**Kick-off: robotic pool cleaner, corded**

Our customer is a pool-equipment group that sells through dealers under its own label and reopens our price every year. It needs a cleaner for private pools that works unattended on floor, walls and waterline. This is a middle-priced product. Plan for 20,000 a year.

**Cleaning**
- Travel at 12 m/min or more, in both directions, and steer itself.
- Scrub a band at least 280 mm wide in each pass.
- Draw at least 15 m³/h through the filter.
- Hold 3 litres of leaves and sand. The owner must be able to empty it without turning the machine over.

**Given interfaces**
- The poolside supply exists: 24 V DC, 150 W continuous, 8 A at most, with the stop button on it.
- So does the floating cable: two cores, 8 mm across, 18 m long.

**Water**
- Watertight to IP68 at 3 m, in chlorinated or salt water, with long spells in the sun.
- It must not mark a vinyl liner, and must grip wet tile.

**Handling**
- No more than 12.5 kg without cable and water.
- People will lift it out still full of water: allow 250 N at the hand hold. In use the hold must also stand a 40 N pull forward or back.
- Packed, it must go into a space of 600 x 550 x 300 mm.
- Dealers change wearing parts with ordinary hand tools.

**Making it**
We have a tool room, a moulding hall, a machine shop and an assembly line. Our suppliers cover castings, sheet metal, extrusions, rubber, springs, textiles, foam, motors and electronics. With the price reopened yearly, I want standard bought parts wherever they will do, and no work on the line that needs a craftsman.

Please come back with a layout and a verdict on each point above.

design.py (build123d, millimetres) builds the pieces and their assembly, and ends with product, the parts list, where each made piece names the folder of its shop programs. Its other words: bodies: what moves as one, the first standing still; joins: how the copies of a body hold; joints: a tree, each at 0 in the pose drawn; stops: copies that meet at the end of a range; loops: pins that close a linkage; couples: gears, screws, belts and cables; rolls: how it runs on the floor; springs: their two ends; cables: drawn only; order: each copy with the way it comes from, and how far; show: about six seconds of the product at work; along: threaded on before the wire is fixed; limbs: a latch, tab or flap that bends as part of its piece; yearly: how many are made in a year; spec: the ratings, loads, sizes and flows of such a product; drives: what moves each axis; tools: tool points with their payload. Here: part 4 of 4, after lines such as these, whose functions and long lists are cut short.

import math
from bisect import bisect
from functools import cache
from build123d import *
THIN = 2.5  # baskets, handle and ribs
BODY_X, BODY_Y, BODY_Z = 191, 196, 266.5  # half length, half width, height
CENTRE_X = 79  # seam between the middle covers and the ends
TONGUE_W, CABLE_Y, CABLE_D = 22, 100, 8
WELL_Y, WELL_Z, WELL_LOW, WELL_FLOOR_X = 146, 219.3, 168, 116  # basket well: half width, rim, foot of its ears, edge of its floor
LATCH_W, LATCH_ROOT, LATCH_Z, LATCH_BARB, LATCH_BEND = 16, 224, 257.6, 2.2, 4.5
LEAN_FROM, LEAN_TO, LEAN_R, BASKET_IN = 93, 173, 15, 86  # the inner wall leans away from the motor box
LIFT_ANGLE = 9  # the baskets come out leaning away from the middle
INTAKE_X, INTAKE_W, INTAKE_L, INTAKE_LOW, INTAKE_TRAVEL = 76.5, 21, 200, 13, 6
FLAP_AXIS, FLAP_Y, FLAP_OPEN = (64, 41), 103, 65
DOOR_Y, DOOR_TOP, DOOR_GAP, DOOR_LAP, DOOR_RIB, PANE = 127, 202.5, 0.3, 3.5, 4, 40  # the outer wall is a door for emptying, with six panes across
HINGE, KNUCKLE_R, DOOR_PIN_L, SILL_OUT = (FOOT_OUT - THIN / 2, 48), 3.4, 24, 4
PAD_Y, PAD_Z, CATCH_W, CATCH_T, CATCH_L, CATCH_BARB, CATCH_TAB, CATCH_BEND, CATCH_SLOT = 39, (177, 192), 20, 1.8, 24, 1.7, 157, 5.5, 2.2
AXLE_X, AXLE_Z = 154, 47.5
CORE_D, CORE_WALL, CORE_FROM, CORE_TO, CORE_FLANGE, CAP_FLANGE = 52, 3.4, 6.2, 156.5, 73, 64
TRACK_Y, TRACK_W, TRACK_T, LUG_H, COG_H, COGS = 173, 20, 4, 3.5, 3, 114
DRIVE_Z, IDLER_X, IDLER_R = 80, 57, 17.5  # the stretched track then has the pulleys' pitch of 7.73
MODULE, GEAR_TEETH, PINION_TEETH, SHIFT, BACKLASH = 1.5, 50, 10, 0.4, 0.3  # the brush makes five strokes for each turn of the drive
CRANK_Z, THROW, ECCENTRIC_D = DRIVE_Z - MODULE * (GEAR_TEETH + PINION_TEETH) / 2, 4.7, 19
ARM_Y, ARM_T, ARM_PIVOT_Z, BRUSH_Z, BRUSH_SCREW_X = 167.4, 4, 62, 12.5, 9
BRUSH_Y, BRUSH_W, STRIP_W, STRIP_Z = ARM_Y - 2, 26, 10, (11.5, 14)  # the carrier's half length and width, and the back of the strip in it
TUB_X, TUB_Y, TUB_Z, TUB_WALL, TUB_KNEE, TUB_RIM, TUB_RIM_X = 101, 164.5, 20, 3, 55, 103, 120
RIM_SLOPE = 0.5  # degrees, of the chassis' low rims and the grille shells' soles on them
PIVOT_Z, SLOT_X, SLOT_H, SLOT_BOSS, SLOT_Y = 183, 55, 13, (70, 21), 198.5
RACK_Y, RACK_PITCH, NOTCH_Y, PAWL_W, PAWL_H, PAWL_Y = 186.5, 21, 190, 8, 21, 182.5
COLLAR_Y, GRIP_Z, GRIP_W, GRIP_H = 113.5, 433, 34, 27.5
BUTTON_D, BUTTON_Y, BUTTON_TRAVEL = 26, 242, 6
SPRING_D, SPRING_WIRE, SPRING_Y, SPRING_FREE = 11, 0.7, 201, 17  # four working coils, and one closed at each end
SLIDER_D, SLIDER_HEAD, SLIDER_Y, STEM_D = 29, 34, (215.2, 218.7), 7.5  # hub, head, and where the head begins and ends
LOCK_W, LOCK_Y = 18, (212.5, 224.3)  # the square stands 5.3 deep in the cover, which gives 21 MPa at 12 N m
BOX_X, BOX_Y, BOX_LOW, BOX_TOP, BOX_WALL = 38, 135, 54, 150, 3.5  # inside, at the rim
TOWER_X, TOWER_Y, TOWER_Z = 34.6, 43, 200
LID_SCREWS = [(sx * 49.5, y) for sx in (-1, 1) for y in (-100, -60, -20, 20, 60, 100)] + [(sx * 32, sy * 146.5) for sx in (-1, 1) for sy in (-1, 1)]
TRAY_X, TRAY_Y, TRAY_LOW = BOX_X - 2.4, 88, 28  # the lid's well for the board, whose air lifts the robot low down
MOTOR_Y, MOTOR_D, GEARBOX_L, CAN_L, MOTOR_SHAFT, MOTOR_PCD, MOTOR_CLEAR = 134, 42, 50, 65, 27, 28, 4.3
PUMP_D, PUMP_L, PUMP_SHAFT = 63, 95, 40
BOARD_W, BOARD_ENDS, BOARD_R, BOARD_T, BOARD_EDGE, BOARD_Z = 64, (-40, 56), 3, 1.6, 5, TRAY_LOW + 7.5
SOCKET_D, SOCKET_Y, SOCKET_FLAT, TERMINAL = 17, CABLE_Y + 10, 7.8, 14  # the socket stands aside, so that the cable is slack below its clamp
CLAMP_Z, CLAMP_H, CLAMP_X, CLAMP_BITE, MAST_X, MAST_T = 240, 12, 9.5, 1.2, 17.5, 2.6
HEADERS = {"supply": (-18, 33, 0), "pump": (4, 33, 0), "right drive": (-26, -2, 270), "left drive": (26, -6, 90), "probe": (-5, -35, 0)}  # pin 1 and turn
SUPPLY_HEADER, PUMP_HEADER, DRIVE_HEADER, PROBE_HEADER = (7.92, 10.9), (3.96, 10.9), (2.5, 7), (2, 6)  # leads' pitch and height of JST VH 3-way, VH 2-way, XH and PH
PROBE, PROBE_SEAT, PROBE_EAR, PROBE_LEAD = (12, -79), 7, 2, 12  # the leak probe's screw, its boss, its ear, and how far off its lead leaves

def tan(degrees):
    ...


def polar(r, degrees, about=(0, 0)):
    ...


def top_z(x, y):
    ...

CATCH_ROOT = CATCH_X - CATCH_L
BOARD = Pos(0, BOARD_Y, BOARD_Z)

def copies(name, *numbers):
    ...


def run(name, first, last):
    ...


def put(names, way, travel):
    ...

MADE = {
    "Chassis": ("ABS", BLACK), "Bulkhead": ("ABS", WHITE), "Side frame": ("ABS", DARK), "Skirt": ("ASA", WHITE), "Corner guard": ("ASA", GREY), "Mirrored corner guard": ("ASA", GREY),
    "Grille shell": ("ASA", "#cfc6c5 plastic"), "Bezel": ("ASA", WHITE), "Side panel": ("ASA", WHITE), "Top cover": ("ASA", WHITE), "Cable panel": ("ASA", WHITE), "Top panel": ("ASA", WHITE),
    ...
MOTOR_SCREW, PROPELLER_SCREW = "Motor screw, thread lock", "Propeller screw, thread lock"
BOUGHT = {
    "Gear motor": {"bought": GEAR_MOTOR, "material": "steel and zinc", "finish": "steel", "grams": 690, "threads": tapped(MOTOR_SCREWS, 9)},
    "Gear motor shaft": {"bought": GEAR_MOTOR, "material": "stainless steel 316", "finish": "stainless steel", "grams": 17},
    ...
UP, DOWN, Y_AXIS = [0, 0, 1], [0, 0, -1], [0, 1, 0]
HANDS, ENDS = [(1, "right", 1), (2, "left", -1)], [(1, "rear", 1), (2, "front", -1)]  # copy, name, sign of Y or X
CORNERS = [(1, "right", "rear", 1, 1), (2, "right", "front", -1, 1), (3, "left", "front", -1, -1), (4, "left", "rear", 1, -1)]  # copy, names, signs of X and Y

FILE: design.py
LIFT = lambda s: [s * math.sin(math.radians(LIFT_ANGLE)), 0, math.cos(math.radians(LIFT_ANGLE))]
PRESSED = {"right button": BUTTON_TRAVEL, "left button": BUTTON_TRAVEL}
HANDLE_FOLD = 95
SILL_DROP = KNUCKLE_R + DOOR_GAP
DOOR_OPEN = round(180 - math.degrees(math.atan2(SILL_OUT, SILL_DROP) + math.asin(THIN / 2 / math.hypot(SILL_OUT, SILL_DROP))))

bodies, joins, joints, stops, couples = {"frame": ["Chassis-1"]}, [], [], [], []
joins += [["Cable grommet-1", "Top cover-1", "press"], ["Body float-1", "Cable panel-1", "glue"], ["Body float-2", "Top panel-1", "glue"]]
joins += [[f"Shaft seal-{n}", f"Seal carrier-{(n + 1) // 2}", "press"] for n in range(1, 7)]
for n, hand, s in HANDS:
    bodies[f"{hand} drive"] = [f"Gear motor shaft-{n}", f"Drive pin-{n}", f"Drive pulley-{n}"]
    bodies[f"{hand} slider"] = [f"Handle slider-{n}", f"Slider keeper-{n}", *run("Keeper screw", 2 * n - 1, 2 * n)]
    bodies[f"{hand} button"] = [f"Handle {part}-{n}" for part in ("lock", "button", "pawl")] + [f"Button screw-{n}"]
    joins += [[f"Drive pin-{n}", f"Gear motor shaft-{n}", "press"], [f"Drive bush-{n}", f"Side frame-{n}", "press"]]
    joints += [{"name": f"{hand} drive", "type": "hinge", "on": "frame", "moves": f"{hand} drive", "at": [0, s * MOTOR_Y, DRIVE_Z], "axis": Y_AXIS},
               {"name": f"{hand} slider", "type": "slide", "on": "frame", "moves": f"{hand} slider", "at": [0, s * SLOT_Y, PIVOT_Z], "axis": [1, 0, 0], "range": [-2 * RACK_PITCH, 2 * RACK_PITCH],
                "after": PRESSED, "holds_by": [f"Handle pawl-{n}", f"Side panel-{n}"]},
               {"name": f"{hand} button", "type": "slide", "on": f"{hand} slider", "moves": f"{hand} button", "at": [0, s * LOCK_Y[0], PIVOT_Z], "axis": [0, -s, 0], "range": [0, BUTTON_TRAVEL]}]
    stops += [{"joint": f"{hand} slider", "at": way * 2 * RACK_PITCH, "between": [f"Handle slider-{n}", f"Side panel-{n}"]} for way in (-1, 1)]
    stops += [{"joint": f"{hand} button", "at": 0, "between": [f"Handle pawl-{n}", f"Side panel-{n}"]}, {"joint": f"{hand} button", "at": BUTTON_TRAVEL, "between": [f"Handle button-{n}", f"Handle cover-{n}"]}]
for n, hand, end, sx, sy in CORNERS:
    roller, idle, side = f"{hand} {end} roller", f"{hand} {end} idler", (n + 1) // 2
    bodies[roller] = [f"{part}-{n}" for part in ("Roller core", "Roller pulley", "Roller cap", "Foam sleeve")] + copies("Roller bush", n, n + 4)
    bodies[idle] = [f"Idler-{n}"]
    # The pulley drives by its splines and the cap sits on crush ribs, both shut in by the axle's supports; the sleeve is stretched over ribs between two flanges
    joins += [[f"{a}-{n}", f"Roller core-{n}", "press"] for a in ("Roller pulley", "Roller cap", "Foam sleeve")] + [[f"Roller bush-{n}", f"Roller pulley-{n}", "press"], [f"Roller bush-{n + 4}", f"Roller cap-{n}", "press"]]
    joints += [{"name": roller, "type": "hinge", "on": "frame", "moves": roller, "at": [sx * AXLE_X, sy * CORE_TO, AXLE_Z], "axis": Y_AXIS},
               {"name": idle, "type": "hinge", "on": "frame", "moves": idle, "at": [sx * IDLER_X, sy * (TRACK_Y + TRACK_W / 2), DRIVE_Z], "axis": Y_AXIS}]
    couples += [{"follows": roller, "drive": f"{hand} drive", "between": [f"Roller pulley-{n}", f"Drive pulley-{side}"], "belt": f"Track-{side}"},
                {"follows": idle, "drive": f"{hand} drive", "between": [f"Idler-{n}", f"Drive pulley-{side}"], "belt": f"Track-{side}", "crossed": True}]
for n, end, s in ENDS:
    bodies[f"{end} basket"] = [f"{part}-{n}" for part in ("Basket cage", "Basket panel", "Inner filter cloth", "Lid frame", "Lid window", "Lid lip")] + run("Basket screw", 4 * n - 3, 4 * n)
    bodies[f"{end} basket"] += run("Lip screw", 2 * n - 1, 2 * n) + run("Door pin", 2 * n - 1, 2 * n)
    bodies[f"{end} door"] = [f"Basket door-{n}", f"Outer filter cloth-{n}"]
    bodies[f"{end} flap"], bodies[f"{end} nozzle"] = [f"Intake flap-{n}"], [f"Intake nozzle-{n}"]
    joins += [[f"Outer filter cloth-{n}", f"Basket door-{n}", "glue"], [f"Inner filter cloth-{n}", f"Basket panel-{n}", "glue"], [f"Lid window-{n}", f"Lid frame-{n}", "glue"],
              [f"Lid frame-{n}", f"Basket cage-{n}", "snap"], [f"Intake gasket-{n}", "Chassis-1", "glue"], *([pin, f"Basket cage-{n}", "press"] for pin in run("Door pin", 2 * n - 1, 2 * n))]
    joints += [{"name": f"{end} basket", "type": "slide", "on": "frame", "moves": f"{end} basket", "at": [s * 120, 0, WELL_Z], "axis": LIFT(s), "range": [0, 250], "comes_out": True,
                "after": {f"{end} latch": LATCH_BEND}, "holds_by": "hand"},  # once lifted; seated, its latch holds it under the top cover
               {"name": f"{end} door", "type": "hinge", "on": f"{end} basket", "moves": f"{end} door", "at": [s * HINGE[0], 0, HINGE[1]], "axis": [0, s, 0], "range": [0, DOOR_OPEN],
                "after": {f"{end} latch": LATCH_BEND, f"{end} basket": 250, f"{end} catch": CATCH_BEND}, "holds_by": [f"Basket door-{n}", f"Basket cage-{n}"]},
               {"name": f"{end} flap", "type": "hinge", "on": f"{end} basket", "moves": f"{end} flap", "at": [s * FLAP_AXIS[0], 0, FLAP_AXIS[1]], "axis": [0, -s, 0], "range": [0, FLAP_OPEN], "holds_by": "load"},
               {"name": f"{end} nozzle", "type": "slide", "on": "frame", "moves": f"{end} nozzle", "at": [s * INTAKE_X, 0, TUB_Z], "axis": DOWN, "range": [0, INTAKE_TRAVEL], "holds_by": [f"Intake gasket-{n}", f"Intake nozzle-{n}"]}]
    stops += [{"joint": f"{end} basket", "at": 0, "between": [f"Lid frame-{n}", f"Grille shell-{n}"]},
              *({"joint": f"{end} door", "at": angle, "between": [f"Basket door-{n}", f"Basket cage-{n}"]} for angle in (0, DOOR_OPEN)),
              {"joint": f"{end} flap", "at": 0, "between": [f"Intake flap-{n}", f"Basket cage-{n}"]}, {"joint": f"{end} flap", "at": FLAP_OPEN, "between": [f"Intake flap-{n}", f"Basket panel-{n}"]},
              {"joint": f"{end} nozzle", "at": 0, "between": [f"Intake nozzle-{n}", f"Basket cage-{n}"]}, {"joint": f"{end} nozzle", "at": INTAKE_TRAVEL, "between": [f"Intake nozzle-{n}", "Chassis-1"]}]
bodies["handle"] = ["Handle bow-1", *copies("Handle cover", 1, 2), *copies("Handle float", 1, 2), *run("Handle screw", 1, 6)]
bodies["propeller"] = ["Pump shaft-1", "Propeller-1", "Propeller washer-1", f"{PROPELLER_SCREW}-1"]
bodies["brush"], bodies["crank"] = ["Brush carrier-1", "Vibrating brush-1", "Brush fork-1", "Brush arm-1", *run("Brush screw", 1, 4)], ["Brush crank-1"]
couples.append({"follows": "crank", "drive": "right drive", "ratio": -GEAR_TEETH / PINION_TEETH, "between": ["Brush crank-1", "Drive pulley-1"]})
joints += [{"name": "handle", "type": "hinge", "on": "right slider", "moves": "handle", "at": [0, SLIDER_Y[0] - 5, PIVOT_Z], "axis": Y_AXIS, "range": [-HANDLE_FOLD, HANDLE_FOLD], "after": PRESSED, "holds_by": ["Handle lock-1", "Handle cover-1"]},
           {"name": "pump", "type": "hinge", "on": "frame", "moves": "propeller", "at": [0, 0, TOWER_Z], "axis": UP},
           {"name": "crank", "type": "hinge", "on": "frame", "moves": "crank", "at": [0, TRACK_Y + TRACK_W / 2, CRANK_Z], "axis": Y_AXIS},
           {"name": "brush", "type": "hinge", "on": "frame", "moves": "brush", "at": [0, ARM_Y + ARM_T / 2, ARM_PIVOT_Z], "axis": Y_AXIS}]

motor_unit = [{"put": ["Motor box-1"]}, put("Power socket-1", UP, 100), put("Socket nut-1", DOWN, 110), put(["Pump motor-1", "Pump shaft-1"], DOWN, 200)]
motor_unit += [{"put": [f"Gear motor-{n}", f"Gear motor shaft-{n}"], "path": [[0, -s * (MOTOR_SHAFT + 0.5), 0], [0, 0, -60]]} for n, hand, s in HANDS]
for n, out in enumerate((Y_AXIS, [0, -1, 0], UP), 1):  # the seals are packed with grease, and slide on over a sleeve that covers the shaft's cross hole or flat
    steps = [{"put": [f"Seal carrier-{n}"]}, put(f"Shaft seal-{2 * n - 1}", out, 20), put(f"Shaft seal-{2 * n}", out, 20), put(f"Carrier ring-{n}", [-w for w in out], 10)]
    motor_unit += [{"group": f"carrier {n}", "steps": steps}, put(f"@carrier {n}", out, 50), put(run("Sealing washer", 4 * n - 3, 4 * n), out, 40), put(run(MOTOR_SCREW, 4 * n - 3, 4 * n), out, 50)]
motor_unit += [put(copies("Drive pin", 1, 2), [1, 0, 0], 30),
               {"group": "box lid", "steps": [{"put": ["Motor box lid-1"]}, put("Box gasket-1", UP, 10), put("Leak probe-1", UP, 35), put("Probe screw-1", UP, 35), put("Control board-1", UP, 30), put(run("Board screw", 1, 4), UP, 35)]},
               put("@box lid", DOWN, 20), put(run("Box lid screw", 1, len(LID_SCREWS)), UP, 120), put("Power plug-1", UP, 100), put("Cable clamp-1", Y_AXIS, 20), put(copies("Clamp screw", 1, 2), [0, -1, 0], 25),
               put("Propeller-1", UP, 25), put("Propeller washer-1", UP, 10), put(f"{PROPELLER_SCREW}-1", UP, 20), put("Pump duct-1", UP, 35), put(run("Duct screw", 1, 4), UP, 45)]

handle = [{"put": ["Handle bow-1"]}]
for n, hand, s in HANDS:
    out, inward = [0, s, 0], [0, -s, 0]
    handle += [put(f"Handle slider-{n}", out, 45), put(f"Handle float-{n}", out, 130), put(f"Handle cover-{n}", out, 130), put(run("Handle screw", 3 * n - 2, 3 * n - 1), inward, 40), put(f"Handle screw-{3 * n}", out, 90)]
for n, hand, s in HANDS:
    out, inward = [0, s, 0], [0, -s, 0]
    from_inside = lambda names: {"put": names, "path": [[0, -s * 70, 0], [110, 0, 0]]}
    handle += [put(f"Side panel-{n}", inward, 20), from_inside([f"Slider keeper-{n}"]), from_inside(run("Keeper screw", 2 * n - 1, 2 * n)),
               put(f"Button spring-{n}", out, 40), put(f"Handle lock-{n}", out, 50), put(f"Handle button-{n}", out, 25), from_inside([f"Handle pawl-{n}"]), from_inside([f"Button screw-{n}"])]

order = [{"put": ["Chassis-1"]}, put(copies("Drain flap", 1, 2), DOWN, 15), put(copies("Drain screw", 1, 2), DOWN, 25), put(copies("Intake gasket", 1, 2), UP, 125), put(copies("Intake nozzle", 1, 2), UP, 130),
         {"group": "motor unit", "steps": motor_unit}, put("@motor unit", UP, 130), put(run("Motor unit screw", 1, 4), UP, 120),
         put(copies("Bulkhead", 1, 2), UP, 200), put("Brush fork-1", Y_AXIS, 40), put("Brush arm-1", [0, -1, 0], 40),
         {"group": "brush", "steps": [{"put": ["Brush carrier-1"]}, put("Vibrating brush-1", Y_AXIS, 2 * BRUSH_Y + 5)]}, put("@brush", DOWN, 20), put("Crank pin-1", Y_AXIS, 45), put("Brush crank-1", Y_AXIS, 45)]
for n, hand, s in HANDS:
    order += [put(run("Bulkhead screw", 4 * n - 3, 4 * n), [0, s, 0], 30), put(run("Brush screw", 2 * n - 1, 2 * n), [0, s, 0], 30)]
for axle_number, end, s in ENDS:
    steps = [{"put": [f"Axle-{axle_number}"]}]
    for n, hand, _, _, sy in (corner for corner in CORNERS if corner[2] == end):
        out, inward = [0, sy, 0], [0, -sy, 0]
        order.append({"group": f"roller {n}", "steps": [{"put": [f"Roller core-{n}"]}, put(f"Foam sleeve-{n}", inward, 160), put(f"Roller cap-{n}", inward, 20), put(f"Roller bush-{n + 4}", inward, 15),
                                                        put(f"Roller pulley-{n}", out, 20), put(f"Roller bush-{n}", out, 15)]})
        steps.append(put(f"@roller {n}", out, 210))
    order += [{"group": f"{end} axle", "steps": steps}, put(f"@{end} axle", DOWN, 100)]
for n, hand, s in HANDS:
    order += [{"put": [f"Track-{n}"], "in_place": "wound"}, put(f"Drive pulley-{n}", [0, s, 0], 60),  # without its idlers the endless track hangs 40 mm slack, and is laid over the flanges
              {"group": f"{hand} frame", "steps": [{"put": [f"Side frame-{n}"]}, put(f"Drive bush-{n}", [0, -s, 0], 15)]},
              put(f"@{hand} frame", [0, s, 0], 20), put(run("Frame screw", 4 * n - 3, 4 * n), [0, s, 0], 30)]
for n, hand, end, sx, sy in CORNERS:  # each idler stretches the track with about 100 N as it is pushed down to its pin's holes
    order += [{"put": [f"Idler-{n}"], "path": [[sx * 14, 0, 26], [sx * 50, 0, 10]]}, put(f"Idler pin-{n}", [0, sy, 0], 50)]
order += [{"group": "handle", "steps": handle}, put("@handle", UP, 140)]
for n, name in enumerate(("Cable panel", "Top panel"), 1):
    order += [{"group": name.lower(), "steps": [{"put": [f"{name}-1"]}, put(f"Body float-{n}", DOWN, 35)]}, put(f"@{name.lower()}", UP, 100)]
order += [{"group": "roof", "steps": [{"put": ["Top cover-1"]}, put("Outlet grille-1", DOWN, 35), put(run("Outlet screw", 1, 3), DOWN, 35), put("Cable grommet-1", DOWN, 15)]}, put("@roof", UP, 45)]
for n, end, s in ENDS:
    out = [s, 0, 0]
    order += [put(run("Cover screw", 8 * n - 7, 8 * n), out, 30), put(f"Grille shell-{n}", [s, 0, tan(2 * RIM_SLOPE)], 130), put(run("Shell screw", 4 * n - 3, 4 * n), out, 120), put(f"Bezel-{n}", out, 110), put(run("Bezel screw", 2 * n - 1, 2 * n), out, 45)]
for n, hand, s in HANDS:
    order += [{"group": f"{hand} skirt", "steps": [{"put": [f"Skirt-{n}"]}, put([f"Corner guard-{n}", f"Mirrored corner guard-{n}"], [0, s, 0], 20), put(run("Guard screw", 4 * n - 3, 4 * n), [0, -s, 0], 70)]},
              put(f"@{hand} skirt", [0, s, 0], 80), put(run("Skirt screw", 2 * n - 1, 2 * n), [0, s, 0], 30)]
for n, end, s in ENDS:
    out, inward = [s, 0, 0], [-s, 0, 0]
    order += [{"group": f"{end} panel", "steps": [{"put": [f"Basket panel-{n}"]}, put(f"Inner filter cloth-{n}", out, 40)]},
              {"group": f"{end} lid", "steps": [{"put": [f"Lid frame-{n}"]}, put(f"Lid lip-{n}", out, 70), put(run("Lip screw", 2 * n - 1, 2 * n), inward, 20), put(f"Lid window-{n}", UP, 40)]},
              {"group": f"{end} door", "steps": [{"put": [f"Basket door-{n}"]}, put(f"Outer filter cloth-{n}", inward, 100)]},
              {"group": f"{end} basket", "steps": [{"put": [f"Basket cage-{n}"]}, put(f"@{end} door", out, 70), put(f"Door pin-{2 * n - 1}", [0, s, 0], 30), put(f"Door pin-{2 * n}", [0, -s, 0], 30), put(f"Intake flap-{n}", inward, 40),
                                                   put(f"@{end} panel", inward, 50), put(run("Basket screw", 4 * n - 3, 4 * n), inward, 50), put(f"@{end} lid", UP, 40)]}, put(f"@{end} basket", LIFT(s), 260)]


def header_pins(name, size):
    """Where the two leads leave a header on the board, and which way."""
    (x, y, turn), (pitch, height) = HEADERS[name], size
    return [(list((BOARD * Pos(*polar(k * pitch, turn, (x, y)), BOARD_T + height)).position), UP) for k in (0, 1)]


def lead(d, colour, *stations):
    return {"d": d, "finish": f"{colour} plastic", "through": [["frame", list(at), list(way)] for at, way in stations]}


def hairpin(x, y, low, high):
    """Spare length beside a gear motor, by which the lid can be laid next to the box: out to y, up, and back."""
    r, s = (high - low) / 2, math.copysign(1, y)
    return [((x, y, low), (0, s, 0)), ((x, y + s * r, low + r), UP), ((x, y, high), (0, -s, 0))]


# Supply: 24 V from the poolside unit, whose button stops the robot: 150 W running, 8 A at most, through the floating cable, the 10 A plug and socket to header J1.
# At rated torque the motors draw 4 + 2 x 1.1 = 6.2 A, and at their limits 4.4 + 2 x 1.5 = 7.4 A.
# Pump rail, 5 A fuse: a low-side MOSFET with shunt on J2. A comparator chops it at a mean draw of 4.4 A, so the peak torque (8 A in the winding) is there up to half speed.
# Motor rail, 4 A fuse: each gear motor by a DRV8870 on J3 and J4, held to 1.5 A, which gives the peak.
# 5 V, 0.5 A from the motor rail for gate driver and comparator; 3.3 V, 0.25 A from it for the controller and the gyroscope on the board, and for the leak probe on J5.
# The pump's current, read by an INA180, tells a full filter and the beach; the drives' currents tell a wall.
# The floating cable runs on for 18 m to the poolside unit, and the clamp on the mast takes its pull and twist; it is drawn only as far as the cover
cables = [lead(CABLE_D, "blue", *(((0, y, z), UP) for y, z in ((SOCKET_Y, BOX_TOP + BOX_WALL + 44), (SOCKET_Y, BOX_TOP + BOX_WALL + 48), (CABLE_Y, CLAMP_Z - CLAMP_H / 2), (CABLE_Y, top_z(0, CABLE_Y)))))]
for k, (colour, s) in enumerate((("red", 1), ("black", -1))):
    tip, lane, over = MOTOR_Y - GEARBOX_L - CAN_L - 3.5, 29 + 2 * s, TOWER_Z + 12 - PUMP_L
    cables += [lead(2.4, colour, header_pins("supply", SUPPLY_HEADER)[k], ((3 - lane, 42, 61), (-0.4, 1, 0.1)), *hairpin(-lane, 105, 64, 96), ((-lane, 60, 96), (0, -1, 0)), ((-lane, 47, 109), UP), ((2 - lane, 60, 122), (0.3, 1, 0)),
                    ((-3 * s, SOCKET_Y - 14, 122), (0.3, 1, 0)), ((-3 * s, SOCKET_Y, BOX_TOP + BOX_WALL - 17), UP)),
               lead(1.2, colour, header_pins("probe", PROBE_HEADER)[k], ((3 + k, -55 + 1.5 * s, 54), (0.55, -1, 0)), ((PROBE[0], PROBE[1] + PROBE_LEAD - 3 * s, TRAY_LOW + PROBE_SEAT + PROBE_EAR), DOWN)),
               lead(2.2, colour, header_pins("pump", PUMP_HEADER)[k], ((15 + 4 * k, 21 + 2 * k, 57 - k), (1, -0.6, 0)), ((lane + 1, 0, 57), (0, -1, 0)), *hairpin(lane + 1, -92, 60, over), ((12 - 4 * s, -68, over), (-1, 1, 0)), ((-4 * s, -PUMP_D / 2 - 4.5, over), Y_AXIS))]
    for n, hand, side in HANDS:
        x, z = -side * (lane - 1), DRIVE_Z + s * TERMINAL
        cables.append(lead(1.8, colour, header_pins(f"{hand} drive", DRIVE_HEADER)[k], ((x, -side * 32, 64), (0, -side, 0)), *hairpin(x, -side * 75, 64, 86), ((x, side * (tip - 13), z), (0, side, 0)),
                           ((-side * 15, side * tip, z), (side, 0, 0)), ((-side * 2, side * tip, z), (side, 0, 0))))

product = {
    "name": "Corded robotic pool cleaner",
    "yearly": 20000,
    "pieces": {**{name: {"folder": name.lower().replace(" ", "_"), "material": material, "finish": finish} for name, (material, finish) in MADE.items()}, **BOUGHT},
    "bodies": bodies,
    "joins": joins,
    "joints": joints,
    "limbs": [{"name": f"{end} latch", "of": f"Lid frame-{n}", "box": [[CENTRE_X - 3, -LATCH_W / 2 - 0.5, LATCH_ROOT + 1], [BASKET_IN + 1, LATCH_W / 2 + 0.5, BODY_Z]],
               "at": [s * (BASKET_IN - 2), 0, LATCH_ROOT + 1], "axis": [0, s, 0], "range": [0, LATCH_BEND]} for n, end, s in ENDS]
             + [{"name": f"{end} catch", "of": f"Basket door-{n}", "box": [[CATCH_ROOT + 0.5, -CATCH_W / 2 - 0.5, DOOR_TOP - CATCH_T - 1], [CATCH_TAB + 1, CATCH_W / 2 + 0.5, DOOR_TOP + 4]],
                 "at": [s * (CATCH_ROOT + 0.5), 0, DOOR_TOP - CATCH_T / 2], "axis": [0, s, 0], "range": [0, CATCH_BEND]} for n, end, s in ENDS],
    "stops": stops,
    "couples": couples,
    "loops": [{"between": ["handle", "left slider"], "at": [0, 5 - SLIDER_Y[0], PIVOT_Z], "axis": Y_AXIS},
              {"between": ["brush", "crank"], "type": "slot", "along": UP, "at": [0, ARM_Y + ARM_T / 2, CRANK_Z + THROW], "axis": Y_AXIS}],
    "springs": [{"copy": f"Button spring-{n}", "from": [f"{hand} slider", [0, s * SPRING_Y, PIVOT_Z]], "to": [f"{hand} button", [0, s * LOCK_Y[0], PIVOT_Z]]} for n, hand, s in HANDS],
    "cables": cables,
    "drives": [*({"joint": f"{hand} drive", "by": [f"Gear motor-{n}", f"Gear motor shaft-{n}"], "rated": 2.7, "peak": 3.6, "speed": 300} for n, hand, s in HANDS),
               {"joint": "pump", "by": ["Pump motor-1", "Pump shaft-1"], "rated": 0.25, "peak": 0.5, "speed": 16800}],
    "rolls": {"along": [1, 0, 0], "wheels": [[f"{hand} {end} roller", f"Foam sleeve-{n}"] for n, hand, end, _, _ in CORNERS], "driven_by": "right rear roller"},
    "order": order,
    "show": [{"move": {"right drive": -450, "left drive": -450, "pump": 2880}, "seconds": 1.8, "steady": True},
             {"move": {"right drive": 0, "left drive": 0, "pump": 5760}, "seconds": 1.6, "steady": True},
             {"move": PRESSED, "seconds": 0.3}, {"move": {"handle": 90}, "seconds": 1}, {"move": {"right button": 0, "left button": 0, "front latch": LATCH_BEND, "rear latch": LATCH_BEND}, "seconds": 0.3},
             {"move": {"front basket": 250, "rear basket": 250}, "seconds": 1.2}, {"move": {"front catch": CATCH_BEND}, "seconds": 0.2}, {"move": {"front door": 90}, "seconds": 0.7}],
    "tools": [{"on": f"Basket cage-{n}", "at": [s * 100, 0, 130], "payload_kg": 1} for n, end, s in ENDS],  # wet debris, estimated
    "spec": {"grams": 11000, "volts": 24, "watts": 150, "ip": 68, "depth_m": 3, "ambient": 60,
             "loads": [{"on": "Handle bow-1", "newtons": 250, "way": UP, "at": [0, 0, GRIP_Z - GRIP_H / 2]}]},  # lifted out full of water, estimated
}
